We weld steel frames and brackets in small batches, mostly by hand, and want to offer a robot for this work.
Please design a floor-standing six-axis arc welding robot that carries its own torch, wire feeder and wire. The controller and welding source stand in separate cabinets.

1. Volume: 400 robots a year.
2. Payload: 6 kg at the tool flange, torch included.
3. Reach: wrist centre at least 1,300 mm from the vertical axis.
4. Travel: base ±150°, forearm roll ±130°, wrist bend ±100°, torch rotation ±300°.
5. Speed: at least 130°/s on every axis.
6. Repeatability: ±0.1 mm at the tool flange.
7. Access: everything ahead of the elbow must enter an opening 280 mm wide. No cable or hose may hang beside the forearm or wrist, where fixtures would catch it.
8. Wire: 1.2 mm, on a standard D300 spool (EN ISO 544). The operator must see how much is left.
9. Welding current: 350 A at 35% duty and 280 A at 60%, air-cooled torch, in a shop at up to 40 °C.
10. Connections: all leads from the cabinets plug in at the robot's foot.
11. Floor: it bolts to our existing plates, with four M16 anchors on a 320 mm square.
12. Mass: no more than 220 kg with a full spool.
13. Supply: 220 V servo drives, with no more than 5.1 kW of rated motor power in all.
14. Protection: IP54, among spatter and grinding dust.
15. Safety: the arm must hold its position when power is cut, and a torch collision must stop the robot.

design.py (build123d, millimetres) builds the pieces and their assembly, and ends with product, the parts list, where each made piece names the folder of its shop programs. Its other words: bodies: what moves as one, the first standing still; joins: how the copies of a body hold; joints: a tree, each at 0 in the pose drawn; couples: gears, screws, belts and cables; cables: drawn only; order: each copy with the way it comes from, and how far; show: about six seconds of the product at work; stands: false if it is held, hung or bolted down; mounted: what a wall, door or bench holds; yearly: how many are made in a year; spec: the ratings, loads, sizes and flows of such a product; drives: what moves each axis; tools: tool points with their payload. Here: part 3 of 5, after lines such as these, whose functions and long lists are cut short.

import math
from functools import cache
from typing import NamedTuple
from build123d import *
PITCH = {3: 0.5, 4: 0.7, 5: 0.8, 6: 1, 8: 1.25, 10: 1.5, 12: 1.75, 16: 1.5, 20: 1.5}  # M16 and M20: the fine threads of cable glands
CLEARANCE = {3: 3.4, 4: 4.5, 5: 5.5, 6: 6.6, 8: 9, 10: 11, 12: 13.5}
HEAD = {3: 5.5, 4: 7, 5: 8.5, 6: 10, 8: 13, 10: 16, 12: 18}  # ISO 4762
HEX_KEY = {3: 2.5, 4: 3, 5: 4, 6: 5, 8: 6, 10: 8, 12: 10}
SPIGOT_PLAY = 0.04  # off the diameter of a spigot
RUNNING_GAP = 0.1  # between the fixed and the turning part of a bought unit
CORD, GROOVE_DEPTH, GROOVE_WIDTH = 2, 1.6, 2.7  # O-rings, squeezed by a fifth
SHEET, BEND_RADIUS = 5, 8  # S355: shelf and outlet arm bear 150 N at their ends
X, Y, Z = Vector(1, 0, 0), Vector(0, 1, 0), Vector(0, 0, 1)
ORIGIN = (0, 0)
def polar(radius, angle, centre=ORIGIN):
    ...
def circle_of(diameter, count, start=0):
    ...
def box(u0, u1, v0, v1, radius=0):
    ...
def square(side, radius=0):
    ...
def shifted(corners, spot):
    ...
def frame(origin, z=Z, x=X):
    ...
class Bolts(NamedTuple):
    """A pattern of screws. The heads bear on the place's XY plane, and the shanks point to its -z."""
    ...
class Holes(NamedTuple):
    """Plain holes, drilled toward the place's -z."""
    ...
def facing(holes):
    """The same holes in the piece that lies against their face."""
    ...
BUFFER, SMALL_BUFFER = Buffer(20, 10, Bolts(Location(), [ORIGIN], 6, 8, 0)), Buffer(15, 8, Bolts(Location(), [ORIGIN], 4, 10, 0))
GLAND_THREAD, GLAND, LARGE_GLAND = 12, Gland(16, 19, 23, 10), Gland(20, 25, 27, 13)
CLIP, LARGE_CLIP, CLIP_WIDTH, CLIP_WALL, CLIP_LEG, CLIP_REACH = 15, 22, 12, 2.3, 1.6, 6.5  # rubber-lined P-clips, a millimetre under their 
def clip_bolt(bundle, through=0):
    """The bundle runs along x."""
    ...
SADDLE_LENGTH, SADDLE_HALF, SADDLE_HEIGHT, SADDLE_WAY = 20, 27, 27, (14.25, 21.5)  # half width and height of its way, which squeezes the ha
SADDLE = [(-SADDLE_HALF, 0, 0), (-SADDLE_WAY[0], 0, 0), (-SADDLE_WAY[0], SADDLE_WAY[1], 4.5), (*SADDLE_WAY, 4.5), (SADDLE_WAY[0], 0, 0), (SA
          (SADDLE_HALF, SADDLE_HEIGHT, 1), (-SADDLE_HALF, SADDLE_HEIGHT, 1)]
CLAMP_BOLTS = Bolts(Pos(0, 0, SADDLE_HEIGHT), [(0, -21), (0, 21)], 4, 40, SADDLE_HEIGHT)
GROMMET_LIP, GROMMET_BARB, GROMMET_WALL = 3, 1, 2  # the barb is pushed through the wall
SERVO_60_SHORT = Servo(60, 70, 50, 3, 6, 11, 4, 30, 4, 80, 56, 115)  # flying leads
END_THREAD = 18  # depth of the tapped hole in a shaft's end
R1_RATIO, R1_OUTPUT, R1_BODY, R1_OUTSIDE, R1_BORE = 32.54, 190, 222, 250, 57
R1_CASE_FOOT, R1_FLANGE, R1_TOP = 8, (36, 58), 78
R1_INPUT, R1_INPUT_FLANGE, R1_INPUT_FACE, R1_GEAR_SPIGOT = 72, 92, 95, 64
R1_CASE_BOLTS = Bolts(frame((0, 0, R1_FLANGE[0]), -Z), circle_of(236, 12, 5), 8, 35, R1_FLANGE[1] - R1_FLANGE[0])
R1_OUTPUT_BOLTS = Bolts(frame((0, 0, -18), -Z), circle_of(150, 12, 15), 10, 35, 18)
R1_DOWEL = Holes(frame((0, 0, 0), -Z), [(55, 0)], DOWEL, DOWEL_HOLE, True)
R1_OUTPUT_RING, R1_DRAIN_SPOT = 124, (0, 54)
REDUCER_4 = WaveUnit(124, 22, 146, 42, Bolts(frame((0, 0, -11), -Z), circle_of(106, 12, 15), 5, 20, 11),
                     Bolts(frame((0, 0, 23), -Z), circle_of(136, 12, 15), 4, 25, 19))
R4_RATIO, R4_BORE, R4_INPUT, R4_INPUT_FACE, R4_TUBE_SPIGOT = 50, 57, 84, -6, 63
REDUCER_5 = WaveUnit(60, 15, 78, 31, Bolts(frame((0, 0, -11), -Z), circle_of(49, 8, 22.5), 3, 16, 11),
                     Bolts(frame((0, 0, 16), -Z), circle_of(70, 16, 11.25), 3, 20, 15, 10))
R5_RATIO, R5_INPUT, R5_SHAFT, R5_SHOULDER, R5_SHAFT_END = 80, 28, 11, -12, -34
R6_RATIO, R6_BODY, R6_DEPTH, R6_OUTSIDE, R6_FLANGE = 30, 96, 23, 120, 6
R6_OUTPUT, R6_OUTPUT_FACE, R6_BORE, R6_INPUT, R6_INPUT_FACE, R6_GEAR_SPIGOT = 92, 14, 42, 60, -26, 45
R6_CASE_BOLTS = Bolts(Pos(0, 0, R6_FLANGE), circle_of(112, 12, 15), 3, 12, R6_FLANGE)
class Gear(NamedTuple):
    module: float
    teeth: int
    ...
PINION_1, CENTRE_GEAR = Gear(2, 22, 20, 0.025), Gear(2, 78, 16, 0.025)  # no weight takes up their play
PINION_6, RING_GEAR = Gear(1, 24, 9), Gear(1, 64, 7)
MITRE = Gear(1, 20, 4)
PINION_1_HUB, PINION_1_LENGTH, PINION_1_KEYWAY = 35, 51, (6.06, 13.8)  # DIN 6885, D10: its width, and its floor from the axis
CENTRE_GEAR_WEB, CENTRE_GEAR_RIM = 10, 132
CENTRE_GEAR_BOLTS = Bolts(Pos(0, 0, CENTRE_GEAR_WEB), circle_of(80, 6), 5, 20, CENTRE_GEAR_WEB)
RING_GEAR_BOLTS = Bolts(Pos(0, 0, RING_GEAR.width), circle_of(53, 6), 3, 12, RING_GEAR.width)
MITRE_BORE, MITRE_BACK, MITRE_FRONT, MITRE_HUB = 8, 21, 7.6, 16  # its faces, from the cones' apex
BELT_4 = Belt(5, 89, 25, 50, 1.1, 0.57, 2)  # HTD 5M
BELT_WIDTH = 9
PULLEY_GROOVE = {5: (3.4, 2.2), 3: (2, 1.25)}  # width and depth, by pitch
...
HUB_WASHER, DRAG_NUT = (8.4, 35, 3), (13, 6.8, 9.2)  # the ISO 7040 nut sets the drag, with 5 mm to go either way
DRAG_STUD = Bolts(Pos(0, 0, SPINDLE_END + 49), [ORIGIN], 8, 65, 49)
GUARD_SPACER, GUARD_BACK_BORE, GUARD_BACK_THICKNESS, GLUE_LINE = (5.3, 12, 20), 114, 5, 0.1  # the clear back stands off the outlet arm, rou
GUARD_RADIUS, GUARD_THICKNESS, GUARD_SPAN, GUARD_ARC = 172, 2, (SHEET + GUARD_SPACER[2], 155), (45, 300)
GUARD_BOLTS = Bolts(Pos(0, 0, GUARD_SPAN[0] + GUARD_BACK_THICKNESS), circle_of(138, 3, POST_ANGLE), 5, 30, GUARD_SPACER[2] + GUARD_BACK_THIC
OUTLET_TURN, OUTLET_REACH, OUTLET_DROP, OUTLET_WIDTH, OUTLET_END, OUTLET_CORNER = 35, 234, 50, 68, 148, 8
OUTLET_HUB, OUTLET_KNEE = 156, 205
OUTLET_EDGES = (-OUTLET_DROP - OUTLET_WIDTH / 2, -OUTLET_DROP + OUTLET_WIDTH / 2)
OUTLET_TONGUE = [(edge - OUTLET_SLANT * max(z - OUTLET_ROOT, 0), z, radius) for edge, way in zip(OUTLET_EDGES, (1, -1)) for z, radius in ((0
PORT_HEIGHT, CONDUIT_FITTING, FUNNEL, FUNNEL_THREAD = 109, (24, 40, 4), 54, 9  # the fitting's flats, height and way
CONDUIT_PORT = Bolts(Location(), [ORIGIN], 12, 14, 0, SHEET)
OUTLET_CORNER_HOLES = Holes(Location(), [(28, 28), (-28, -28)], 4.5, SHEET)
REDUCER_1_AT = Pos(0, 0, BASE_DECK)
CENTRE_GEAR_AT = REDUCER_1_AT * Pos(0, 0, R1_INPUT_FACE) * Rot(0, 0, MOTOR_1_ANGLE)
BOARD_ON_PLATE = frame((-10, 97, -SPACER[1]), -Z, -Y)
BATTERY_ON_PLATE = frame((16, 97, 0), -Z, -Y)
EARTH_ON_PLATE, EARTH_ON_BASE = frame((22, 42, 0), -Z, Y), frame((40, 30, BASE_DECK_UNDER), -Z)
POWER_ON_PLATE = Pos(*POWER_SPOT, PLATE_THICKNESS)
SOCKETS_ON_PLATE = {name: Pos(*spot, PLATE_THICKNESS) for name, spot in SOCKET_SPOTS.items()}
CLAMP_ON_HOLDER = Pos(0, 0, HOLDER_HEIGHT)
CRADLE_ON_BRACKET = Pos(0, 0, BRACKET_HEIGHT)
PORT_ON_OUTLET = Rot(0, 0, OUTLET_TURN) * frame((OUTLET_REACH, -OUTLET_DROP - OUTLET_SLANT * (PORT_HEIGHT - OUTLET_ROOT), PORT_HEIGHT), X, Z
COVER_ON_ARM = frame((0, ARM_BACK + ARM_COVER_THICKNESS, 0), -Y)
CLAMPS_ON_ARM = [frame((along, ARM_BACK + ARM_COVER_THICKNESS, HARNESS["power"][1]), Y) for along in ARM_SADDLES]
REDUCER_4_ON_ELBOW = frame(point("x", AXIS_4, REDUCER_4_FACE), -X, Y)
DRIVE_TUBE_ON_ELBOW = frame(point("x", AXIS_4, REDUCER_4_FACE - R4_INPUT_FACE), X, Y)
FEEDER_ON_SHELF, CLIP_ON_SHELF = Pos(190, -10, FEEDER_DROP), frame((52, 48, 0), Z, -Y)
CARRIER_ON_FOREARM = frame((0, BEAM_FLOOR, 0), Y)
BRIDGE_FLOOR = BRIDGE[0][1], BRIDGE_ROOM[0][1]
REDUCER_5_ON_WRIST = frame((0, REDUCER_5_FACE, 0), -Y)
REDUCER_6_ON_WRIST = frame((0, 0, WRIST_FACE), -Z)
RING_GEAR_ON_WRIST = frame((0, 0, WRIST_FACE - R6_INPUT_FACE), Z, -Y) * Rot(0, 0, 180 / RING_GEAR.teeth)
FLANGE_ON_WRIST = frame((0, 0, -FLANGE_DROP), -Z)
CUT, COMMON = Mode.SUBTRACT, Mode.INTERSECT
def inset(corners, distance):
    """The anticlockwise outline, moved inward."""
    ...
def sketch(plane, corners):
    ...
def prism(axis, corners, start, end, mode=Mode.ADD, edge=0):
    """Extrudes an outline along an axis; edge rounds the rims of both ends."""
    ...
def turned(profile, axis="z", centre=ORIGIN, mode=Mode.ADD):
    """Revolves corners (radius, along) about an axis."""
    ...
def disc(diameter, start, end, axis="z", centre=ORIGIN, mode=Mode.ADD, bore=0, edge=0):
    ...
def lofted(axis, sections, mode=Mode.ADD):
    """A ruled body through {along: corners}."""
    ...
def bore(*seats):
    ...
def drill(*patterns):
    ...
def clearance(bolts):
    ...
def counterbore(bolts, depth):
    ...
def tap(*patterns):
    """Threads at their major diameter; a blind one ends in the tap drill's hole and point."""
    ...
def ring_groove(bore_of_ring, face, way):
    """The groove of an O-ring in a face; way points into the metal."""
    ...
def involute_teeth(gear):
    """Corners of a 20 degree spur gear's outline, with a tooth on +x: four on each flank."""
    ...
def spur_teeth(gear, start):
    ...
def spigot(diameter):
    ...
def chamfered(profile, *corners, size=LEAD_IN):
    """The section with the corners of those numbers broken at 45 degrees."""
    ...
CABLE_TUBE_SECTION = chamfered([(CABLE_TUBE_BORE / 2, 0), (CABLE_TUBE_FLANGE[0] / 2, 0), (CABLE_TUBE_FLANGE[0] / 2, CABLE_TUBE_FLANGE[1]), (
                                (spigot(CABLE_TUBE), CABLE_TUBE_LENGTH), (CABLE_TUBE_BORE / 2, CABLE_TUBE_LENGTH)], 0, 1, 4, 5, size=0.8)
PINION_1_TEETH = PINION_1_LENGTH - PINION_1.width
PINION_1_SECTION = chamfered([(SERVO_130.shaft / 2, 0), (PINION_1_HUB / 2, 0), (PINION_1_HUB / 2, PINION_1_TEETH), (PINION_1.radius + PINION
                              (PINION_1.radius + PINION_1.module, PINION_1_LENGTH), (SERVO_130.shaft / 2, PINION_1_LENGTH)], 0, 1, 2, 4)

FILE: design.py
CENTRE_GEAR_SECTION = chamfered([(R1_GEAR_SPIGOT / 2, 0), (CENTRE_GEAR.radius + CENTRE_GEAR.module, 0), (CENTRE_GEAR.radius + CENTRE_GEAR.module, CENTRE_GEAR.width),
                                 (CENTRE_GEAR_RIM / 2, CENTRE_GEAR.width), (CENTRE_GEAR_RIM / 2, CENTRE_GEAR_WEB), (R1_GEAR_SPIGOT / 2, CENTRE_GEAR_WEB)], 0, 2, 4)
RING_GEAR_SECTION = chamfered([(R6_GEAR_SPIGOT / 2, 0), (RING_GEAR.radius + RING_GEAR.module, 0), (RING_GEAR.radius + RING_GEAR.module, RING_GEAR.width), (R6_GEAR_SPIGOT / 2, RING_GEAR.width)], 0, 2)
DRIVE_TUBE_SEAT = (BEARING_6813[0] + BEARING_GRIP) / 2
DRIVE_TUBE_SECTION = chamfered([(R4_BORE / 2, -3), (spigot(R4_TUBE_SPIGOT), -3), (spigot(R4_TUBE_SPIGOT), 0), (R4_INPUT / 2, 0), (R4_INPUT / 2, DRIVE_TUBE_FLANGE),
                                (DRIVE_TUBE / 2, DRIVE_TUBE_FLANGE), (DRIVE_TUBE / 2, DRIVE_TUBE_SHOULDER), (DRIVE_TUBE_SEAT, DRIVE_TUBE_SHOULDER),
                                (DRIVE_TUBE_SEAT, DRIVE_TUBE_LENGTH), (R4_BORE / 2, DRIVE_TUBE_LENGTH)], 1, 8)
HOLLOW_PULLEY_BORE, HOLLOW_PULLEY_TIP = DRIVE_TUBE_SEAT + 0.04, BELT_4.radius(BELT_4.follower) - BELT_4.land  # radii
HOLLOW_PULLEY_END = HOLLOW_PULLEY_HUB_LENGTH + HOLLOW_PULLEY_FACE
HOLLOW_PULLEY_SECTION = chamfered([(HOLLOW_PULLEY_BORE, 0), (HOLLOW_PULLEY_HUB / 2, 0), (HOLLOW_PULLEY_HUB / 2, HOLLOW_PULLEY_HUB_LENGTH), (HOLLOW_PULLEY_TIP, HOLLOW_PULLEY_HUB_LENGTH),
                                   (HOLLOW_PULLEY_TIP, HOLLOW_PULLEY_END), (HOLLOW_PULLEY_NOSE[0] / 2, HOLLOW_PULLEY_END), (HOLLOW_PULLEY_NOSE[0] / 2, HOLLOW_PULLEY_END + HOLLOW_PULLEY_NOSE[1]),
                                   (HOLLOW_PULLEY_BORE, HOLLOW_PULLEY_END + HOLLOW_PULLEY_NOSE[1])], 0, 1)
LINER_SECTION = chamfered([(LINER_BORE / 2, 0), ((LINER_SEAT + LINER_PRESS) / 2, 0), ((LINER_SEAT + LINER_PRESS) / 2, LINER_GRIP + 1), (LINER / 2, LINER_GRIP + 2),
                           (LINER / 2, LINER_LENGTH), (LINER_BORE / 2, LINER_LENGTH)], 1, 4, 5)
CARRIER_FACE = REDUCER_5_FACE - BEAM_FLOOR
CARRIER_SECTION = chamfered([(CARRIER_BORE / 2, CARRIER_FACE), (REDUCER_5.body / 2, CARRIER_FACE), (REDUCER_5.body / 2, CARRIER_FACE - CARRIER_PILOT), (spigot(CARRIER_SPIGOT), CARRIER_FACE - CARRIER_PILOT),
                             (spigot(CARRIER_SPIGOT), 0), (CARRIER_FLANGE[0] / 2, 0), (CARRIER_FLANGE[0] / 2, CARRIER_FLANGE[1]), (CARRIER_BORE / 2, CARRIER_FLANGE[1])], 2, 3, 6)
SMALL_SEAT, SMALL_WIDTH, TRUNNION_SEAT = (BEARING_6800[1] + BEARING_SLIP) / 2, BEARING_6800[2], (BEARING_6810[0] + BEARING_GRIP) / 2
TRUNNION_SECTION = chamfered([(SMALL_SEAT, -TRUNNION_SPIGOT), (spigot(TOWER_BORE), -TRUNNION_SPIGOT), (spigot(TOWER_BORE), 0), (TRUNNION_COLLAR[0] / 2, 0),
                              (TRUNNION_COLLAR[0] / 2, TRUNNION_COLLAR[1]), (TRUNNION_SEAT, TRUNNION_COLLAR[1]), (TRUNNION_SEAT, TRUNNION_NOSE[1]), (TRUNNION_NOSE[0] / 2, TRUNNION_NOSE[1] + 1),
                              (TRUNNION_NOSE[0] / 2, TRUNNION_LENGTH), (SMALL_SEAT, TRUNNION_LENGTH), (SMALL_SEAT, TRUNNION_LENGTH - SMALL_WIDTH), (SHAFT_WAY / 2, TRUNNION_LENGTH - SMALL_WIDTH),
                              (SHAFT_WAY / 2, SMALL_WIDTH - TRUNNION_SPIGOT), (SMALL_SEAT, SMALL_WIDTH - TRUNNION_SPIGOT)], 0, 1, 8, 9)
JOURNAL, SHANK, SHAFT_TIP = (BEARING_6800[0] + BEARING_GRIP) / 2, (BEARING_6800[0] - BEARING_SLIP) / 2, -MITRE_FRONT - 0.3


def shaft_to_collar(bearing):
    """From the mitre gear's seat to the collar behind the pressed bearing."""
    return [(0, SHAFT_TIP), (spigot(MITRE_BORE), SHAFT_TIP), (spigot(MITRE_BORE), -MITRE_BACK), (SHANK, -MITRE_BACK), (SHANK, bearing + JOURNAL_LENGTH + 1), (JOURNAL, bearing + JOURNAL_LENGTH),
            (JOURNAL, bearing - END_FLOAT), (SHAFT_COLLAR[0] / 2, bearing - END_FLOAT)]


BEVEL_COLLAR = -TOWER_SPOT[1] - WRIST_HALF - TRUNNION_LENGTH
BEVEL_END = BEVEL_COLLAR - SHAFT_COLLAR[1] - BEVEL_PULLEY_SEAT[1]
BEVEL_SHAFT_SECTION = chamfered([*shaft_to_collar(BEVEL_COLLAR), (SHAFT_COLLAR[0] / 2, BEVEL_COLLAR - SHAFT_COLLAR[1]), (spigot(BEVEL_PULLEY_SEAT[0]), BEVEL_COLLAR - SHAFT_COLLAR[1]),
                                 (spigot(BEVEL_PULLEY_SEAT[0]), BEVEL_END), (0, BEVEL_END)], 1, 3, 10, size=0.3)
PINION_6_END = PINION_6_TOP - PINION_6.width
PINION_SHAFT_SECTION = chamfered([*shaft_to_collar(LOWER_BEARING), (SHAFT_COLLAR[0] / 2, PINION_6_TOP), (PINION_6.radius + PINION_6.module, PINION_6_TOP),
                                  (PINION_6.radius + PINION_6.module, PINION_6_END), (0, PINION_6_END)], 1, 3, 10, size=0.3)
TOWER_CAP_SECTION = chamfered([(0, -TOWER_CAP[2]), ((TOWER_BORE + PRESS) / 2, -TOWER_CAP[2]), ((TOWER_BORE + PRESS) / 2, 0), (TOWER_CAP[0] / 2, 0),
                               (TOWER_CAP[0] / 2, TOWER_CAP[1]), (0, TOWER_CAP[1])], 1, 4)
FLANGE_SECTION = chamfered([(FLANGE_BORE / 2, -FLANGE_LENGTH), (spigot(FLANGE_TUBE), -FLANGE_LENGTH), (spigot(FLANGE_TUBE), -FLANGE_THICKNESS), (FLANGE / 2, -FLANGE_THICKNESS), (FLANGE / 2, 0),
                            (FLANGE_RECESS[0] / 2, 0), (FLANGE_RECESS[0] / 2, -FLANGE_RECESS[1]), (FLANGE_BORE / 2, -FLANGE_RECESS[1])], 0, 1, 4, 5)
SLEEVE_SECTION = chamfered([(SLEEVE_BORE / 2, 0), ((FLANGE_BORE + PRESS) / 2, 0), ((FLANGE_BORE + PRESS) / 2, SLEEVE_LENGTH), (SLEEVE_COLLAR[0] / 2, SLEEVE_LENGTH),
                            (SLEEVE_COLLAR[0] / 2, SLEEVE_LENGTH + SLEEVE_COLLAR[1]), (SLEEVE_BORE / 2, SLEEVE_LENGTH + SLEEVE_COLLAR[1])], 0, 1, 5, size=1.2)
SPINDLE_SECTION = chamfered([(0, SHEET), (SPINDLE_COLLAR / 2, SHEET), (SPINDLE_COLLAR / 2, SPINDLE_SHOULDER), (SPINDLE / 2 - 0.05, SPINDLE_SHOULDER),
                             (SPINDLE / 2 - 0.05, SPINDLE_END), (0, SPINDLE_END)], 1, 4)


def gear_blank(section, gear, start):
    """The turned blank with its teeth cut."""
    with BuildPart() as gaps:
        disc(2 * (gear.radius + 2 * gear.module), start, start + gear.width)
        with BuildPart(mode=CUT):
            spur_teeth(gear, start)
    turned(section)
    add(gaps.part, mode=CUT)


def make_cable_tube():
    with BuildPart() as tube:
        turned(CABLE_TUBE_SECTION)
        drill(clearance(CABLE_TUBE_BOLTS))
    return tube.part


def make_motor_pinion():
    with BuildPart() as pinion:
        gear_blank(PINION_1_SECTION, PINION_1, PINION_1_TEETH)
        prism("z", box(0, PINION_1_KEYWAY[1], -PINION_1_KEYWAY[0] / 2, PINION_1_KEYWAY[0] / 2), 0, PINION_1_LENGTH, CUT)
    return pinion.part


def make_centre_gear():
    with BuildPart() as gear:
        gear_blank(CENTRE_GEAR_SECTION, CENTRE_GEAR, 0)
        drill(clearance(CENTRE_GEAR_BOLTS))
    return gear.part


def make_ring_gear():
    with BuildPart() as gear:
        gear_blank(RING_GEAR_SECTION, RING_GEAR, 0)
        drill(clearance(RING_GEAR_BOLTS))
    return gear.part


def make_drive_tube():
    with BuildPart() as tube:
        turned(DRIVE_TUBE_SECTION)
        drill(clearance(DRIVE_TUBE_BOLTS))
    return tube.part

def set_screw_holes(bore_of_hub, hub, height, angles):
    return [Bolts(Rot(0, 0, angle) * frame((hub / 2, 0, height), X, Y), [ORIGIN], SET_SCREW, (hub - bore_of_hub) / 2, 0, (hub - bore_of_hub) / 2 + 1) for angle in angles]


HOLLOW_PULLEY_TAPS = set_screw_holes(BEARING_6813[0], HOLLOW_PULLEY_HUB, HOLLOW_PULLEY_HUB_LENGTH / 2, (0, 90))


def pulley_grooves(belt, teeth, start, width, first=0):
    across_groove, depth = PULLEY_GROOVE[belt.pitch]
    floor = belt.radius(teeth) - belt.land - depth
    with BuildSketch(Plane.XY.offset(start)) as grooves:
        with PolarLocations(floor + across_groove, teeth, first):
            SlotOverall(2 * across_groove, across_groove)
    extrude(grooves.sketch, amount=width, dir=Z, mode=CUT)


def make_hollow_pulley():
    with BuildPart() as pulley:
        turned(HOLLOW_PULLEY_SECTION)
        pulley_grooves(BELT_4, BELT_4.follower, HOLLOW_PULLEY_HUB_LENGTH, HOLLOW_PULLEY_FACE)
        tap(*HOLLOW_PULLEY_TAPS)
    return pulley.part


def make_liner():
    with BuildPart() as liner:
        turned(LINER_SECTION)
    return liner.part


CARRIER_HOLES = [clearance(CARRIER_BOLTS), clearance(REDUCER_5.fixed_bolts).on(CARRIER_ON_FOREARM.inverse() * REDUCER_5_ON_WRIST)]


def make_reducer_carrier():
    with BuildPart() as carrier:
        turned(CARRIER_SECTION)
        drill(*CARRIER_HOLES)
    return carrier.part


TRUNNION_HOLES = [counterbore(TRUNNION_BOLTS, TRUNNION_LENGTH - TRUNNION_BOLTS.grip), clearance(TRUNNION_BOLTS)]


def make_trunnion():
    with BuildPart() as trunnion:
        turned(TRUNNION_SECTION)
        drill(*TRUNNION_HOLES)
    return trunnion.part


PULLEY_KEY_MIDDLE = BEVEL_END + BEVEL_PULLEY_SEAT[1] / 2
KEY_ON_SHAFT, PULLEY_KEY_ON_SHAFT = (frame((MITRE_BORE / 2 - KEY_DEPTH, 0, middle), X, Z) for middle in (-KEY_MIDDLE, PULLEY_KEY_MIDDLE))


def shaft_keyway(place):
    with BuildSketch(Plane(place)) as keyway:
        SlotOverall(KEY_LENGTH, KEY)
    extrude(keyway.sketch, amount=KEY, mode=CUT)


def make_bevel_shaft():
    with BuildPart() as shaft:
        turned(BEVEL_SHAFT_SECTION)
        shaft_keyway(KEY_ON_SHAFT)
        shaft_keyway(PULLEY_KEY_ON_SHAFT)
        tap(MITRE_BOLT)
    return shaft.part


def make_pinion_shaft():
    with BuildPart() as shaft:
        gear_blank(PINION_SHAFT_SECTION, PINION_6, PINION_6_END)
        shaft_keyway(KEY_ON_SHAFT)
        tap(MITRE_BOLT)
    return shaft.part


def make_tower_cap():
    with BuildPart() as cap:
        turned(TOWER_CAP_SECTION)
        tap(CAP_PLUG)
    return cap.part


FLANGE_HOLES = [counterbore(FLANGE_BOLTS, -FLANGE_BOLTS.place.position.Z), clearance(FLANGE_BOLTS), TOOL_DOWEL, FLANGE_MARK]


def make_tool_flange():
    with BuildPart() as flange:
        turned(FLANGE_SECTION)
        drill(*FLANGE_HOLES)
        tap(TOOL_BOLTS)
    return flange.part


def make_cable_sleeve():
    with BuildPart() as sleeve:
        turned(SLEEVE_SECTION)
    return sleeve.part


def make_spindle():
    with BuildPart() as spindle:
        turned(SPINDLE_SECTION)
        tap(SPINDLE_BOLT, DRAG_STUD)
    return spindle.part


def make_drag_spring():
    outside, wire, fitted, _ = DRAG_SPRING
    with BuildPart() as spring:
        disc(outside, 0, fitted, bore=outside - 2 * wire)
    return spring.part


# ================================================================ Milled and sawn pieces
def make_belt_case_cover():
    with BuildPart() as cover:
        prism("z", BELT_CASE, 0, CASE_COVER_THICKNESS)
        bore(CASE_COVER_SEAT)
        drill(clearance(CASE_COVER_BOLTS), CASE_COVER_DOWELS)
    return cover.part


JUNCTION_EDGE = 1
JUNCTION_HOLES = [counterbore(JUNCTION_BOLTS, JUNCTION_DEPTH - JUNCTION_BOLTS.grip), clearance(JUNCTION_BOLTS)]


def make_junction_box():
    with BuildPart() as junction:
        prism("z", JUNCTION_BOX, 0, JUNCTION_DEPTH)
        chamfer(junction.faces().sort_by(Axis.Z)[-1].edges(), JUNCTION_EDGE)
        prism("z", JUNCTION_ROOM, 0, JUNCTION_DEPTH - JUNCTION_WALL, CUT)
        drill(*JUNCTION_HOLES, *LEAD_HOLES)
        tap(*JUNCTION_GLANDS)
    return junction.part


def make_harness_saddle():
    with BuildPart() as saddle:
        prism("x", SADDLE, -SADDLE_LENGTH / 2, SADDLE_LENGTH / 2)
        drill(clearance(CLAMP_BOLTS))
    return saddle.part


HOLDER_HOLES = [counterbore(HOLDER_BOLTS, HOLDER_FLOOR + 1 - HOLDER_BOLTS.grip), clearance(HOLDER_BOLTS)]


def make_harness_holder():
    with BuildPart() as holder:
        prism("x", HOLDER, -HOLDER_LENGTH / 2, HOLDER_LENGTH / 2)
        drill(*HOLDER_HOLES)
        tap(HARNESS_CLAMP_BOLTS.on(CLAMP_ON_HOLDER))
    return holder.part


CRADLE_HOLES = clearance(CRADLE_BOLTS)._replace(place=Pos(0, 0, CRADLE_HEIGHT), depth=CRADLE_HEIGHT)


def make_harness_cradle():
    with BuildPart() as cradle:
        prism("x", CRADLE, -HOLDER_LENGTH / 2, HOLDER_LENGTH / 2)
        drill(CRADLE_HOLES)
    return cradle.part


STOP_HOLES = [counterbore(STOP_BOLTS, STOP_HEIGHT - STOP_BOLTS.grip), clearance(STOP_BOLTS), STOP_MARK, facing(STOP_DOWELS)._replace(diameter=STOP_DOWEL[0] + 0.02, depth=STOP_DOWEL[1] - STOP_DOWELS.depth + 2)]
STOP_TAPS = [SMALL_BUFFER.stud.on(place) for place in BUFFERS_ON_STOP]


def make_stop_block():
    with BuildPart() as stop:
        prism("z", STOP_BLOCK, 0, STOP_HEIGHT)
        drill(*STOP_HOLES)
        tap(*STOP_TAPS)
    return stop.part


POST_HOLES = [clearance(POST_BOLTS), clearance(SPINDLE_BOLT)._replace(depth=POST[1])]


def make_spool_post():
    with BuildPart() as post:
        prism("z", box(POST_HEAD - POST_LENGTH, POST_HEAD, -POST[0] / 2, POST[0] / 2), -POST[1], 0)
        drill(*POST_HOLES)
        tap(OUTLET_BOLT)
    return post.part


# ================================================================ Sheet pieces
def through_holes(spots, diameter, top, thickness):
    return Holes(Pos(0, 0, top), spots, diameter, thickness)


PLATE_HOLES = [clearance(PLATE_BOLTS), through_holes(list(SOCKET_SPOTS.values()), SOCKET_HOLE, PLATE_THICKNESS, PLATE_THICKNESS)]
PLATE_TAPS = [*(SOCKET_BOLTS.on(place) for place in SOCKETS_ON_PLATE.values()), POWER_BOLTS.on(POWER_ON_PLATE), GAS_PORT, BOARD_BOLTS.on(BOARD_ON_PLATE), BATTERY_BOLTS.on(BATTERY_ON_PLATE),
              PLATE_EARTH_BOLT.on(EARTH_ON_PLATE)]


def make_connector_plate():
    with BuildPart() as plate:
        prism("z", PLATE, 0, PLATE_THICKNESS)
        prism("z", shifted(POWER_HOLE, POWER_SPOT), 0, PLATE_THICKNESS, CUT)
        drill(*PLATE_HOLES)
        tap(*PLATE_TAPS)
    return plate.part


ARM_COVER_HOLES = [clearance(bolts).on(COVER_ON_ARM.inverse()) for bolts in (ARM_COVER_BOLTS, *(ARM_CLAMP_BOLTS.on(place) for place in CLAMPS_ON_ARM))]


def make_arm_cover():
    with BuildPart() as cover:
        prism("z", ARM_COVER, 0, ARM_COVER_THICKNESS)
        drill(*ARM_COVER_HOLES)
    return cover.part


MOTOR_PLATE_BORE = SERVO_60_SHORT.spigot + 0.5
MOTOR_PLATE_SLOT = box(-(MOTOR_PLATE_TRAVEL + 4.5) / 2, (MOTOR_PLATE_TRAVEL + 4.5) / 2, -2.25, 2.25, 2.25)


def make_motor_plate():
    with BuildPart() as plate:
        prism("z", MOTOR_PLATE, 0, MOTOR_PLATE_THICKNESS)
        disc(MOTOR_PLATE_BORE, 0, MOTOR_PLATE_THICKNESS, mode=CUT)
        for spot in MOTOR_PLATE_BOLTS.spots:
            prism("z", shifted(MOTOR_PLATE_SLOT, spot), 0, MOTOR_PLATE_THICKNESS, CUT)
        tap(WRIST_MOTOR_BOLTS)
    return plate.part


NUT_PLATE_TAPS = MOTOR_4_BOLTS.on(Pos(0, 0, -ELBOW_WALL))


def make_nut_plate():
    with BuildPart() as plate:
        prism("z", NUT_PLATE, 0, NUT_PLATE_THICKNESS)
        disc(NUT_PLATE_BORE, 0, NUT_PLATE_THICKNESS, mode=CUT)
        tap(NUT_PLATE_TAPS)
    return plate.part


def make_harness_clamp():
    with BuildPart() as clamp:
        prism("z", HARNESS_CLAMP, 0, HARNESS_CLAMP_THICKNESS)
        drill(clearance(HARNESS_CLAMP_BOLTS))
    return clamp.part


def make_bottom_plate():
    with BuildPart() as plate:
        disc(BOTTOM_PLATE, 0, BOTTOM_THICKNESS)
        prism("x", square(BOTTOM_PLATE), BOTTOM_FLAT, BOTTOM_PLATE, CUT)
        for seat in BOTTOM_SEATS:
            disc(BOTTOM_EAR - BOTTOM_EAR_PLAY, 0, BOTTOM_THICKNESS, centre=seat.centre)
        drill(clearance(BOTTOM_BOLTS))
    return plate.part


def make_bearing_retainer():
    with BuildPart() as retainer:
        disc(RETAINER[1], 0, RETAINER[2], bore=RETAINER[0])
        drill(clearance(RETAINER_BOLTS))
    return retainer.part


ZERO_PLATE_DOWEL = ZERO_DOWEL_HOLE._replace(place=Pos(0, 0, ZERO_THICKNESS), diameter=ZERO_DOWEL[0] + 0.02, depth=ZERO_THICKNESS)


def make_zero_plate():
    with BuildPart() as plate:
        prism("z", ZERO_PLATE, 0, ZERO_THICKNESS)
        drill(clearance(ZERO_BOLT), ZERO_PLATE_DOWEL)
    return plate.part


BEND = SHEET + BEND_RADIUS
SHELF_NECK = SHELF_WIDTH / 2 - BEND - 1
SHELF_HOLES = clearance(SHELF_BOLTS)
BUSH_HOLES = clearance(FEEDER_BOLTS)._replace(diameter=BUSH_HOLE).on(FEEDER_ON_SHELF)
SHELF_CLIP_BOLT = clip_bolt(LARGE_CLIP, SHEET).on(CLIP_ON_SHELF)


def make_feeder_shelf():
    half = SHELF_WIDTH / 2
    with BuildPart() as shelf:
        prism("y", [(0, -SHELF_FRONT_DEPTH), (SHEET, -SHELF_FRONT_DEPTH), (SHEET, -SHEET, BEND_RADIUS), (SHELF_FLANGE_START, -SHEET), (SHELF_FLANGE_START, 0), (0, 0, BEND)], -SHELF_NECK, SHELF_NECK)
        prism("x", [(-half, -SHELF_DEPTH), (SHEET - half, -SHELF_DEPTH), (SHEET - half, -SHEET, BEND_RADIUS), (half - SHEET, -SHEET, BEND_RADIUS), (half - SHEET, -SHELF_DEPTH),
                    (half, -SHELF_DEPTH), (half, 0, BEND), (-half, 0, BEND)], SHELF_FLANGE_START, SHELF_LENGTH)
        prism("y", box(*SHELF_NOTCH[:2], -SHELF_DEPTH, SHELF_NOTCH[2] - SHELF_DEPTH), -half, half, CUT)
        drill(SHELF_HOLES, BUSH_HOLES, *SHELF_SIDE_HOLES)
        tap(SHELF_CLIP_BOLT)
    return shelf.part


BRACKET_EDGE = HOLDER_LENGTH / 2
BRACKET_WEB = [(-BRACKET_EDGE, 0), (BRACKET_FOOT[0], 0), (BRACKET_FOOT[0], BRACKET_STRAIGHT), (BRACKET_EDGE, BRACKET_HEIGHT - BRACKET_STRAIGHT), (BRACKET_EDGE, BRACKET_HEIGHT), (-BRACKET_EDGE, BRACKET_HEIGHT)]
BRACKET_FLANGES = [[(-BRACKET_EDGE, CRADLE_HALF, 0), (-BRACKET_EDGE, -end, 3), (edge, -end, 3), (edge, CRADLE_HALF, 0)] for edge, end in (BRACKET_FOOT, (BRACKET_EDGE, CRADLE_HALF + 2))]  # foot and top


def make_harness_bracket():
    fold, inside, outside, under = CRADLE_HALF, CRADLE_HALF + BEND_RADIUS, CRADLE_HALF + BEND, BRACKET_HEIGHT - SHEET
    with BuildPart() as bracket:
        prism("x", [(fold, 0), (outside, 0, BEND), (outside, BRACKET_HEIGHT, BEND), (fold, BRACKET_HEIGHT), (fold, under), (inside, under, BEND_RADIUS), (inside, SHEET, BEND_RADIUS), (fold, SHEET)],
              -BRACKET_EDGE, BRACKET_FOOT[0])
        prism("y", BRACKET_WEB, fold, outside, COMMON)
        for flange, level in zip(BRACKET_FLANGES, (0, under)):
            prism("z", flange, level, level + SHEET)
        drill(clearance(BRACKET_BOLTS))
        tap(CRADLE_BOLTS.on(CRADLE_ON_BRACKET))
    return bracket.part


FEEDER_PAD_HOLES = clearance(FEEDER_BOLTS).on(Pos(0, 0, FEEDER_DROP))


def make_feeder_pad():
    with BuildPart() as pad:
        prism("z", FEEDER_PAD, 0, FEEDER_PAD_THICKNESS)
        drill(FEEDER_PAD_HOLES)
    return pad.part


OUTLET_HOLES = [through_holes([ORIGIN], CLEARANCE[SPINDLE_BOLT.size], SHEET, SHEET), clearance(OUTLET_BOLT).on(Rot(0, 0, POST_ANGLE))]


def outlet_leg(end):
    """From the hub out to that reach, in the arm's own frame."""
    low, high = OUTLET_EDGES
    return [(0, -OUTLET_WIDTH / 2, 0), (OUTLET_KNEE, low, 20), (end, low, 0), (end, high, 0), (OUTLET_KNEE, high, 20), (0, OUTLET_WIDTH / 2, 0)]


def make_outlet_arm():
    fold, inside = OUTLET_REACH - BEND, OUTLET_REACH - SHEET
    with BuildPart() as bent:
        prism("y", [(fold, 0), (OUTLET_REACH, 0, BEND), (OUTLET_REACH, OUTLET_END), (inside, OUTLET_END), (inside, SHEET, BEND_RADIUS), (fold, SHEET)], -OUTLET_REACH, 0)
        prism("x", OUTLET_TONGUE, fold, OUTLET_REACH, COMMON)
        prism("z", outlet_leg(fold), 0, SHEET)
        disc(OUTLET_HUB, 0, SHEET)
    with BuildPart() as arm:
        add(Rot(0, 0, OUTLET_TURN) * bent.part)
        drill(*OUTLET_HOLES, OUTLET_CORNER_HOLES.on(PORT_ON_OUTLET))
        tap(GUARD_BOLTS, CONDUIT_PORT.on(PORT_ON_OUTLET))
    return arm.part


def make_spool_guard():
    with BuildPart() as guard:
        section = sketch(Plane.XZ.rotated((0, 0, GUARD_ARC[0])), box(GUARD_RADIUS, GUARD_RADIUS + GUARD_THICKNESS, *GUARD_SPAN))
        revolve(section, Axis.Z, GUARD_ARC[1] - GUARD_ARC[0])
    return guard.part


def make_guard_back():
    with BuildPart() as back:
        disc(2 * (GUARD_RADIUS - GLUE_LINE), GUARD_SPAN[0], GUARD_SPAN[0] + GUARD_BACK_THICKNESS, bore=GUARD_BACK_BORE)
        drill(clearance(GUARD_BOLTS))
    return back.part


def make_battery_board():
    with BuildPart() as board:
        prism("z", BOARD, 0, BOARD_THICKNESS)
        drill(through_holes(BOARD_BOLTS.spots, BOARD_HOLE, BOARD_THICKNESS, BOARD_THICKNESS))
    return board.part


# ================================================================ Bought pieces, to their makers' outside sizes
def threads(*patterns):
    """The tapped holes of a bought piece."""
    return [{"male": False, "d": bolts.size, "pitch": PITCH[bolts.size], "from": list((place * Pos(0, 0, -bolts.grip)).position),
             "to": list((place * Pos(0, 0, -bolts.grip - bolts.thread_depth)).position)} for bolts in patterns for place in bolts.places()]


def male_thread(diameter, start, end, pitch=None):
    return [{"male": True, "d": diameter, "pitch": pitch or PITCH[diameter], "from": [0, 0, start], "to": [0, 0, end]}]


def revolved(profile):
    with BuildPart() as piece:
        turned(profile)
    return piece.part

def hexagon(flats, start, end, mode=Mode.ADD):
    prism("z", circle_of(flats / math.cos(math.radians(30)), 6), start, end, mode)


@cache
def make_screw(size, length):
    """ISO 4762."""
    with BuildPart() as screw:
        turned([(0, -length), (size / 2 - 0.3, -length), (size / 2, 0.3 - length), (size / 2, 0), (HEAD[size] / 2, 0), (HEAD[size] / 2, 0.9 * size), (HEAD[size] / 2 - 0.1 * size, size), (0, size)])
        hexagon(HEX_KEY[size], 0.45 * size, size, CUT)
    return screw.part


@cache
def make_set_screw(size, length):
    """ISO 4026."""
    with BuildPart() as screw:
        turned([(0, -length), (0.38 * size, -length), (size / 2, 0.12 * size - length), (size / 2, 0), (0, 0)])
        hexagon(size / 2, -0.45 * min(size, length), 0, CUT)
    return screw.part


@cache
def make_ring(inside, outside, thickness):
    return revolved(box(inside / 2, outside / 2, 0, thickness))


@cache
def make_dowel(diameter, length):
    return revolved(chamfered([(0, 0), (diameter / 2, 0), (diameter / 2, length), (0, length)], 1, 2, size=diameter / 10))


@cache
def make_o_ring(inside):
    with BuildPart() as ring:
        Torus((inside + CORD) / 2, CORD / 2)
    return ring.part


def make_lip_seal(inside, outside, width):
    return revolved([(inside / 2 + 1, 0), (outside / 2, 0), (outside / 2, width), (outside / 2 - 1.5, width), (outside / 2 - 1.5, 1.5), (inside / 2 + 2.5, 1.5),
                     (inside / 2 + 2.5, width - 1), (inside / 2 + 0.6, width - 1), (inside / 2 - 0.2, width - 2)])


def ball_row(inside, outside, width, gap=0.0):
    land, floor = (inside / 2 + share * (outside - inside) + gap for share in (0.16, 0.11))
    return [(land, 0.36 * width + gap), (floor, 0.36 * width + gap), (floor, 0.64 * width - gap), (land, 0.64 * width - gap)]


def make_inner_ring(inside, outside, width):
    row = ball_row(inside, outside, width)
    return revolved(chamfered([(inside / 2, 0), (row[0][0], 0), *row, (row[0][0], width), (inside / 2, width)], 0, 7, size=0.3))


def make_outer_ring(inside, outside, width):
    row, land = ball_row(inside, outside, width, RUNNING_GAP), outside / 2 - 0.16 * (outside - inside)
    shield = row[0][0]
    return revolved(chamfered([(shield, 0.3), (land, 0.3), (land, 0), (outside / 2, 0), (outside / 2, width), (land, width), (land, width - 0.3), (shield, width - 0.3), *row[::-1]], 3, 4, size=0.3))


def make_key():
    with BuildPart() as key:
        with BuildSketch():
            SlotOverall(KEY_LENGTH, KEY)
        extrude(amount=KEY)
    return key.part


def make_stud(bolts):
    return revolved(chamfered([(0, -bolts.length), (bolts.size / 2, -bolts.length), (bolts.size / 2, 0), (0, 0)], 1, size=0.6))


def make_lock_nut():
    """ISO 7040."""
    flats, body, height = DRAG_NUT
    with BuildPart() as nut:
        hexagon(flats, 0, body)
        turned([(0, body), (0.47 * flats, body), (0.4 * flats, height), (0, height)])
        disc(DRAG_STUD.size, 0, height, mode=CUT)
    return nut.part


def make_buffer(buffer):
    return revolved([(0, -buffer.stud.length), (buffer.stud.size / 2, -buffer.stud.length), (buffer.stud.size / 2, 0), (buffer.diameter / 2, 0), (buffer.diameter / 2, buffer.height, 1.5), (0, buffer.height)])


def lipped_plug(slot, thickness):
    prism("z", inset(slot, -GROMMET_LIP), -GROMMET_WALL, 0)
    prism("z", slot, 0, thickness)
    lofted("z", {thickness: inset(slot, -GROMMET_BARB), thickness + GROMMET_WALL: slot})


def make_bridge_grommet():
    thickness = BRIDGE_FLOOR[1] - BRIDGE_FLOOR[0]
    with BuildPart() as grommet:
        lipped_plug(BRIDGE_CABLE_WAY, thickness)
        drill(through_holes(BRIDGE_LEADS, WRIST_LEAD, thickness + GROMMET_WALL, thickness + 2 * GROMMET_WALL))
    return grommet.part


def make_lead_grommet():
    way, hole, lip = (size / 2 for size in LEAD_GROMMET)
    inner = -JUNCTION_WALL - GROMMET_WALL
    return revolved([(way, inner), (hole - GROMMET_BARB / 2, inner), (hole + GROMMET_BARB, -JUNCTION_WALL), (hole, -JUNCTION_WALL), (hole, 0), (lip, 0), (lip, GROMMET_WALL, 1), (way, GROMMET_WALL)])


def make_gland(gland):
    with BuildPart() as piece:
        disc(gland.thread, -GLAND_THREAD, 0)
        hexagon(gland.flats, 0, 4)
        disc(gland.thread, 4, 8)
        hexagon(gland.flats, 8, gland.height - 6)
        turned([(0, gland.height - 6), (gland.flats / 2, gland.height - 6), (gland.flats / 2, gland.height, 3), (0, gland.height)])
        disc(gland.cable, -GLAND_THREAD, gland.height, mode=CUT)
    return piece.part


def make_clip(bundle):
    middle, bolt = bundle / 2 + CLIP_WALL, clip_bolt(bundle)
    with BuildPart() as clip:
        disc(2 * middle, -CLIP_WIDTH / 2, CLIP_WIDTH / 2, "x", (0, middle))
        prism("z", [(-CLIP_WIDTH / 2, 0), (CLIP_WIDTH / 2, 0), (CLIP_WIDTH / 2, bolt.spots[0][1] + 6, 4), (-CLIP_WIDTH / 2, bolt.spots[0][1] + 6, 4)], 0, CLIP_LEG)
        disc(bundle, -CLIP_WIDTH / 2, CLIP_WIDTH / 2, "x", (0, middle), CUT)
        drill(clearance(bolt))
    return clip.part


def make_tube_bush():
    way, lip, height, length = TUBE_BUSH
    shank = (CABLE_TUBE_BORE + 0.1) / 2
    return revolved([(way / 2, -length), (shank - 0.5, -length), (shank, 1 - length), (shank, 0), (lip / 2, 0), (lip / 2, height, 1.5), (way / 2, height, 3)])


# ---------------------------------------------------------------- Motors
def rotor_section(servo, gap=0.0):
    collar, rotor = servo.shaft / 2 + 3 + gap, servo.side / 4 + gap
    front, back = gap - servo.flange - 10, 10 - servo.stator - gap
    return [(0, back), (rotor, back), (rotor, front), (collar, front), (collar, servo.shoulder), (0, servo.shoulder)]


def notched(side, notch):
    """A square with its corners taken out for the mounting screws."""
    half = side / 2
    quarter = [(half, half - notch, 1.5), (half - notch, half - notch, notch / 3), (half - notch, half, 1.5)]
    return [(*polar(math.hypot(u, v), math.degrees(math.atan2(v, u)) + 90 * k), radius) for k in range(4) for u, v, radius in quarter]


def servo_case(servo, bolts, ring=0):
    half = servo.side / 2
    notch = half - polar(servo.bolt_circle / 2, 45)[0] + HEAD[bolts.size] / 2 + 1.5
    slim = servo.tail < 0.7 * servo.side
    cap = 18 if slim else 4
    with BuildPart() as case:
        prism("z", square(servo.side, servo.side / 7), -servo.flange, 0)
        turned(chamfered([(0, 0), (spigot(servo.spigot), 0), (spigot(servo.spigot), servo.spigot_height), (0, servo.spigot_height)], 2))
        prism("z", notched(servo.side, notch), -servo.stator, -servo.flange)
        prism("z", square(servo.tail - 2, 12) if slim else notched(servo.tail - 1, notch), cap - servo.length, -servo.stator)
        disc(0.9 * servo.tail, -servo.length, cap - servo.length, edge=1.5)
        if slim:  # cooling ribs, and the screws of the end shield
            with Locations((0, 0, -0.58 * servo.stator)):
                with PolarLocations(half, 4):
                    with GridLocations(1, 9, 1, 8):
                        Box(4, 3, 0.66 * servo.stator, mode=CUT)
            drill(Holes(frame((0, 0, -servo.stator), -Z), [(u, v) for u, v in circle_of(112, 12) if abs(u * v) > 1], 9, 5))
        for behind, width, top in servo.plugs:
            prism("y", box(-width / 2, width / 2, -behind - width / 2, width / 2 - behind, 3), servo.tail / 2 - 4, top - 0.55 * width * slim)
            if slim:
                disc(0.85 * width, top - 0.55 * width, top, "y", (0, -behind), edge=1)
        turned(rotor_section(servo, RUNNING_GAP), mode=CUT)
        drill(clearance(bolts))
        if ring:
            ring_groove(ring, 0, -1)
    return case.part


def end_thread(servo):
    return Bolts(Pos(0, 0, servo.shaft_end), [ORIGIN], servo.end_screw, END_THREAD, 0)


def fitted_key(shaft, key, start, end):
    """A DIN 6885 key, sold in its shaft."""
    prism("z", box(0, (shaft + key) / 2 - 0.5, 0.02 - key / 2, key / 2 - 0.02), start, end)


def servo_shaft(servo):
    with BuildPart() as shaft:
        turned(rotor_section(servo))
        turned(chamfered([(0, 0), (spigot(servo.shaft), 0), (spigot(servo.shaft), servo.shaft_end), (0, servo.shaft_end)], 2))
        fitted_key(servo.shaft, servo.key, servo.shoulder + 4, servo.shaft_end - 3)
        if servo.end_screw:
            tap(end_thread(servo))
    return shaft.part


# ---------------------------------------------------------------- Reducers
def bearing_collar(diameter, start, end, gap=0.0):
    middle, half = (start + end) / 2, (end - start) / 6 + gap
    radius = diameter / 2 + gap
    return [(0, start - gap), (radius, start - gap), (radius, middle - half), (radius + 3, middle - half), (radius + 3, middle + half), (radius, middle + half), (radius, end + gap), (0, end + gap)]


def spigot_groove(diameter, along):
    disc(diameter + 1, along - GROOVE_WIDTH / 2, along + GROOVE_WIDTH / 2, mode=CUT, bore=diameter - 3)


def cycloid_case(reducer):
    foot, nose = -reducer.spigot_length, reducer.output_face - 5
    with BuildPart() as case:
        turned(chamfered([(0, foot), (spigot(reducer.spigot), foot), (spigot(reducer.spigot), 0), (reducer.outside / 2, 0), (reducer.outside / 2, reducer.flange),
                          (reducer.spigot / 2, reducer.flange), (reducer.spigot / 2, nose), (0, nose)], 1, 4))
        turned(bearing_collar(reducer.output - SPIGOT_PLAY, foot, reducer.output_face, RUNNING_GAP), mode=CUT)
        spigot_groove(reducer.spigot, foot / 2)
        drill(clearance(reducer.case_bolts))
    return case.part


def cycloid_output(reducer):
    with BuildPart() as output:
        turned(chamfered(bearing_collar(reducer.output - SPIGOT_PLAY, -reducer.spigot_length, reducer.output_face), 6))
        disc(reducer.hub + 2 * RUNNING_GAP, -reducer.spigot_length, reducer.output_face, mode=CUT)
        ring_groove(reducer.output_ring, reducer.output_face, -1)
        drill(reducer.dowel)
        tap(reducer.output_bolts)
    return output.part


def input_gear(reducer, servo):
    start, end = reducer.motor_face + servo.shoulder, reducer.motor_face + servo.shaft_end + 2
    with BuildPart() as gear:
        turned(chamfered([(0, start), (reducer.hub / 2, start), (reducer.hub / 2, reducer.gear_end), (0, reducer.gear_end)], 2, size=1.5))
        disc(servo.shaft, start, end, mode=CUT)
        prism("z", box(0, servo.shaft / 2 + 2.8, -servo.key / 2, servo.key / 2), start, end, CUT)
        drill(clearance(reducer.end_bolt))
    return gear.part


def make_reducer_1_case():
    with BuildPart() as case:
        turned(chamfered([(0, R1_CASE_FOOT), (R1_BODY / 2, R1_CASE_FOOT), (R1_BODY / 2, R1_FLANGE[0]), (R1_OUTSIDE / 2, R1_FLANGE[0]), (R1_OUTSIDE / 2, R1_FLANGE[1]),
                          (spigot(R1_BODY), R1_FLANGE[1]), (spigot(R1_BODY), R1_TOP), (0, R1_TOP)], 6))
        turned(bearing_collar(R1_OUTPUT - SPIGOT_PLAY, 0, R1_TOP, RUNNING_GAP), mode=CUT)
        spigot_groove(R1_BODY, R1_TOP - 10)
        drill(clearance(R1_CASE_BOLTS))
    return case.part


def make_reducer_1_output():
    with BuildPart() as output:
        turned(chamfered(bearing_collar(R1_OUTPUT - SPIGOT_PLAY, 0, R1_TOP), 1))
        turned(bearing_collar(R1_INPUT, 20, R1_TOP, RUNNING_GAP), mode=CUT)
        disc(R1_BORE, 0, R1_TOP, mode=CUT)
        ring_groove(R1_OUTPUT_RING, 0, 1)
        drill(R1_DOWEL, through_holes([R1_DRAIN_SPOT], BASE_DRAIN_WAYS[1].diameter, R1_TOP, R1_TOP))
        tap(R1_OUTPUT_BOLTS)
    return output.part


R1_INPUT_TAPS = CENTRE_GEAR_BOLTS.on(REDUCER_1_AT.inverse() * CENTRE_GEAR_AT)


def make_reducer_1_input():
    with BuildPart() as shaft:
        turned(bearing_collar(R1_INPUT, 20, R1_TOP))
        disc(R1_INPUT, R1_TOP, R1_INPUT_FACE)
        disc(R1_INPUT_FLANGE, R1_TOP + 1, R1_INPUT_FACE)
        disc(R1_GEAR_SPIGOT - SPIGOT_PLAY, R1_INPUT_FACE, R1_INPUT_FACE + 6)
        disc(R1_BORE, 0, R1_INPUT_FACE + 6, mode=CUT)
        tap(R1_INPUT_TAPS)
    return shaft.part


def wave_housing(unit, shaft):
    with BuildPart() as housing:
        turned(chamfered([(0, 0), (spigot(unit.body), 0), (spigot(unit.body), unit.body_length), (0, unit.body_length)], 1))
        turned(bearing_collar(unit.body - 14, unit.body_length, unit.output_face - 4))
        disc(shaft + 2 * RUNNING_GAP, 0, unit.output_face, mode=CUT)
        tap(unit.fixed_bolts)
    return housing.part


def wave_output(unit, way):
    with BuildPart() as output:
        turned(chamfered([(0, unit.body_length + 1), (spigot(unit.outside), unit.body_length + 1), (spigot(unit.outside), unit.output_face), (0, unit.output_face)], 2))
        turned(bearing_collar(unit.body - 14, unit.body_length, unit.output_face - 4, RUNNING_GAP), mode=CUT)
        if way:
            disc(way, 0, unit.output_face, mode=CUT)
        drill(clearance(unit.output_bolts))
    return output.part


R4_INPUT_TAPS = DRIVE_TUBE_BOLTS.on(REDUCER_4_ON_ELBOW.inverse() * DRIVE_TUBE_ON_ELBOW)


def make_reducer_4_input():
    with BuildPart() as shaft:
        disc(R4_INPUT, R4_INPUT_FACE, REDUCER_4.output_face - 4.5, bore=R4_BORE)
        disc(R4_TUBE_SPIGOT, R4_INPUT_FACE, R4_INPUT_FACE + 3.5, mode=CUT)
        tap(R4_INPUT_TAPS)
    return shaft.part


def make_reducer_5_input():
    with BuildPart() as shaft:
        turned([(0, R5_SHAFT_END), (spigot(R5_SHAFT), R5_SHAFT_END), (spigot(R5_SHAFT), R5_SHOULDER), (8, R5_SHOULDER), (8, 0), (R5_INPUT / 2, 0),
                (R5_INPUT / 2, REDUCER_5.output_face - 4.5), (0, REDUCER_5.output_face - 4.5)])
        fitted_key(R5_SHAFT, PULLEY_KEY[R5_SHAFT][0], R5_SHAFT_END + 2, R5_SHOULDER - 2)
    return shaft.part


R6_OUTPUT_TAPS = FLANGE_BOLTS.on(REDUCER_6_ON_WRIST.inverse() * FLANGE_ON_WRIST)
R6_INPUT_TAPS = RING_GEAR_BOLTS.on(REDUCER_6_ON_WRIST.inverse() * RING_GEAR_ON_WRIST)


def make_reducer_6_housing():
    with BuildPart() as housing:
        turned(chamfered([(0, -R6_DEPTH), (spigot(R6_BODY), -R6_DEPTH), (spigot(R6_BODY), 0), (R6_OUTSIDE / 2, 0), (R6_OUTSIDE / 2, R6_FLANGE), (51.5, R6_FLANGE),
                          (R6_OUTPUT / 2 + 1, R6_OUTPUT_FACE - 1), (0, R6_OUTPUT_FACE - 1)], 1, 4))
        turned(bearing_collar(R6_OUTPUT - 6, -6, R6_OUTPUT_FACE, RUNNING_GAP), mode=CUT)
        disc(R6_INPUT + 2 * RUNNING_GAP, -R6_DEPTH, 0, mode=CUT)
        drill(clearance(R6_CASE_BOLTS))
    return housing.part


def make_reducer_6_output():
    with BuildPart() as output:
        turned(bearing_collar(R6_OUTPUT - 6, -6, R6_OUTPUT_FACE))
        disc(FLANGE_TUBE, -6, R6_OUTPUT_FACE, mode=CUT)
        tap(R6_OUTPUT_TAPS)
    return output.part


def make_reducer_6_input():
    with BuildPart() as shaft:
        disc(R6_INPUT, R6_INPUT_FACE, -6.5, bore=R6_BORE)
        disc(R6_GEAR_SPIGOT - SPIGOT_PLAY, R6_INPUT_FACE - 4, R6_INPUT_FACE, bore=R6_BORE)
        tap(R6_INPUT_TAPS)
    return shaft.part


# ---------------------------------------------------------------- Belts, pulleys and mitre gears
def belt_runs(belt):
    driver, follower = belt.radius(belt.driver), belt.radius(belt.follower)
    slope = math.asin((driver - follower) / belt.centres)
    return driver, follower, slope, belt.centres * math.cos(slope)


def belt_point(belt, along, outward):
    """Clockwise round the loop from the top of the driver, which stands at the origin; the follower stands on +x."""
    driver, follower, slope, run = belt_runs(belt)
    wrap = follower * (math.pi - 2 * slope)
    if along < run:
        return (driver + outward) * math.sin(slope) + along * math.cos(slope), (driver + outward) * math.cos(slope) - along * math.sin(slope)
    if along < run + wrap:
        return polar(follower + outward, math.degrees(math.pi / 2 - slope - (along - run) / follower), (belt.centres, 0))
    if along < 2 * run + wrap:
        u, v = belt_point(belt, 2 * run + wrap - along, outward)
        return u, -v
    return polar(driver + outward, math.degrees(slope - math.pi / 2 - (along - 2 * run - wrap) / driver))


def make_belt(belt):
    width = PULLEY_GROOVE[belt.pitch][0]
    tooth = [(-0.46 * width, 0), (-0.2 * width, belt.tooth - 0.1), (0.2 * width, belt.tooth - 0.1), (0.46 * width, 0)]
    driver, follower, _, _ = belt_runs(belt)
    with BuildPart() as loop:
        with BuildSketch(Plane.XY.offset(-BELT_WIDTH / 2)):
            with BuildLine():
                start, end = belt_point(belt, 0, belt.back), belt_point(belt, belt_runs(belt)[3], belt.back)
                Line(start, end)
                ThreePointArc(end, (belt.centres + follower + belt.back, 0), (end[0], -end[1]))
                Line((end[0], -end[1]), (start[0], -start[1]))
                ThreePointArc((start[0], -start[1]), (-driver - belt.back, 0), start)
            make_face()
            Polygon(*[belt_point(belt, (k + 0.5) * belt.pitch + u, -belt.land - depth) for k in range(belt.teeth) for u, depth in tooth][::-1], align=None, mode=CUT)
        extrude(amount=BELT_WIDTH, dir=Z)
    return loop.part


def pulley_places(belt):
    """Driver and follower in the belt's middle plane, each with a groove under a tooth."""
    driver, follower, slope, run = belt_runs(belt)
    first = (math.ceil(run / belt.pitch - 0.5) + 0.5) * belt.pitch - run
    return (Rot(0, 0, math.degrees(math.pi / 2 - slope + belt.pitch / 2 / driver)),
            Pos(belt.centres, 0, 0) * Rot(0, 0, math.degrees(math.pi / 2 - slope - first / follower)))


def pulley_tap(shaft):
    return set_screw_holes(shaft, shaft + 2 * SET_SCREW_LENGTH + 1, PULLEY_HUB / 2, (90,))[0]


def make_pulley(belt, teeth, shaft, first_groove, flanged):
    """Only the motors' pulleys have flanges: the belt slides onto the driven one."""
    key, keyway = PULLEY_KEY[shaft]
    tip = 2 * (belt.radius(teeth) - belt.land)
    with BuildPart() as pulley:
        disc(tip, PULLEY_HUB, PULLEY_LENGTH, bore=shaft)
        pulley_grooves(belt, teeth, PULLEY_HUB, PULLEY_LENGTH - PULLEY_HUB, first_groove)
        disc(shaft + 2 * SET_SCREW_LENGTH + 1, 0, PULLEY_HUB, bore=shaft)
        for start in (PULLEY_HUB, PULLEY_LENGTH - PULLEY_FLANGE) * flanged:
            disc(tip + 5, start, start + PULLEY_FLANGE, bore=shaft)
        prism("z", box(0, shaft / 2 + keyway, -key / 2, key / 2), 0, PULLEY_LENGTH, CUT)
        tap(pulley_tap(shaft))
    return pulley.part


def make_mitre_gear():
    """The cones' apex at the origin, the hub toward -z, a tooth and the keyway on +x."""
    cone = MITRE.radius * math.sqrt(2)
    toe = 1 - MITRE.width / cone
    flank = [(radius - cone, radius * math.sin(math.radians(angle))) for radius, angle in involute_teeth(Gear(MITRE.module, 2 * cone / MITRE.module, 0))]
    flank[0] = (flank[0][0] - 0.4, flank[0][1])
    heel = [Vector(MITRE.radius + height / math.sqrt(2), side * (half - 0.02), height / math.sqrt(2) - MITRE.radius) for side in (-1, 1) for height, half in flank[::-side]]
    root = (MITRE.radius - 1.25 * MITRE.module / math.sqrt(2), -MITRE.radius - 1.25 * MITRE.module / math.sqrt(2))
    with BuildPart() as tooth:
        loft([Face(Wire.make_polygon([corner * size for corner in heel])) for size in (0.985, toe + 0.01)], ruled=True)
    with BuildPart() as gear:
        turned([(MITRE_BORE / 2, -MITRE_BACK), (SHAFT_COLLAR[0] / 2, -MITRE_BACK), (SHAFT_COLLAR[0] / 2, 1 - MITRE_BACK), (MITRE_HUB / 2, 1 - MITRE_BACK), (MITRE_HUB / 2, -13),
                root, (root[0] * toe, root[1] * toe), (root[0] * toe - 0.6, -MITRE_FRONT), (MITRE_BORE / 2, -MITRE_FRONT)])
        with PolarLocations(0, MITRE.teeth):
            add(tooth.part)
        prism("z", box(0, MITRE_BORE / 2 + 1, -KEY / 2, KEY / 2), -MITRE_BACK, 0, CUT)
    return gear.part


# ---------------------------------------------------------------- Electrical fittings
def make_socket():
    front, mouth = SOCKET_THICKNESS + SOCKET_FRONT, SOCKET_NOSE - 5
    with BuildPart() as socket:
        prism("z", square(SOCKET, 4), 0, SOCKET_THICKNESS)
        disc(SOCKET_HOLE - 1, -SOCKET_BACK, 0)
        disc(SOCKET_NOSE, SOCKET_THICKNESS, front)
        disc(mouth, SOCKET_THICKNESS + 4, front, mode=CUT)
        prism("z", box(-1.5, 1.5, mouth / 2 - 2, mouth / 2 + 1), SOCKET_THICKNESS + 4, front)  # the key
        drill(clearance(SOCKET_BOLTS))
    return socket.part


def make_power_socket():
    hood, front = POWER_HOOD
    with BuildPart() as socket:
        prism("z", POWER_FLANGE[0], 0, POWER_FLANGE[1])
        prism("z", inset(POWER_HOLE, 0.5), -SOCKET_BACK, 0)
        prism("z", hood, 0, front)
        prism("z", inset(hood, 3), 12, front, CUT)
        prism("z", box(-3, 3, hood[2][1] - 8, hood[2][1]), 12, front)  # the key
        drill(clearance(POWER_BOLTS))
    return socket.part


def make_nipple(port, flats, height, way):
    """A threaded fitting with a hexagon and a way through it."""
    with BuildPart() as nipple:
        disc(port.size, -port.length, 0)
        hexagon(flats, 0, 0.4 * height)
        disc(0.85 * flats, 0.4 * height, height, edge=1)
        disc(way, -port.length, height, mode=CUT)
    return nipple.part


def make_wire_funnel():
    return revolved([(CONDUIT_PORT.size / 2, 0), (FUNNEL / 2, 0), (FUNNEL / 2, -6, 1), (14, -FUNNEL_THREAD - 1, 1), (9, -FUNNEL_THREAD - 1), (CONDUIT_PORT.size / 2, -FUNNEL_THREAD)])


def make_insulating_bush():
    collar, end = -BUSH_COLLAR[1], 0.5 - BUSH_COLLAR[1] - SHEET
    return revolved([(BUSH_BORE / 2, 0), (BUSH_COLLAR[0] / 2, 0), (BUSH_COLLAR[0] / 2, collar), (BUSH / 2, collar), (BUSH / 2, end), (BUSH_BORE / 2, end)])


def make_earth_lug():
    with BuildPart() as lug:
        prism("z", box(0, LUG_LENGTH, -2.5, 2.5), 0, LUG_THICKNESS)
        disc(LUG, 0, LUG_THICKNESS)
        drill(clearance(PLATE_EARTH_BOLT))
    return lug.part


def make_nut(size, flats, height):
    with BuildPart() as nut:
        hexagon(flats, 0, height)
        disc(size, 0, height, mode=CUT)
    return nut.part


def lugged_block(block, lug, bolts):
    with BuildPart() as piece:
        prism("z", box(-block[0] / 2, block[0] / 2, -block[1] / 2, block[1] / 2, 2), 0, block[2])
        prism("z", box(-lug[0] / 2, lug[0] / 2, -lug[1] / 2, lug[1] / 2, 2), 0, lug[2])
        drill(clearance(bolts))
    return piece.part


# ---------------------------------------------------------------- Wire feeder
def roll(diameter, height, knob):
    """A grooved roll on its spindle, and the neck and head in front of it: (radius, y) for each corner."""
    radius = diameter / 2
    turned([(0, FEEDER_FLOOR), (0.3 * radius, FEEDER_FLOOR), (0.3 * radius, 7), (radius, 7), (radius, 0.8), (radius - 0.6, 0), (radius, -0.8), (radius, -7), *knob, (0, knob[-1][1])], "y", (ROLL_SPOT, height))
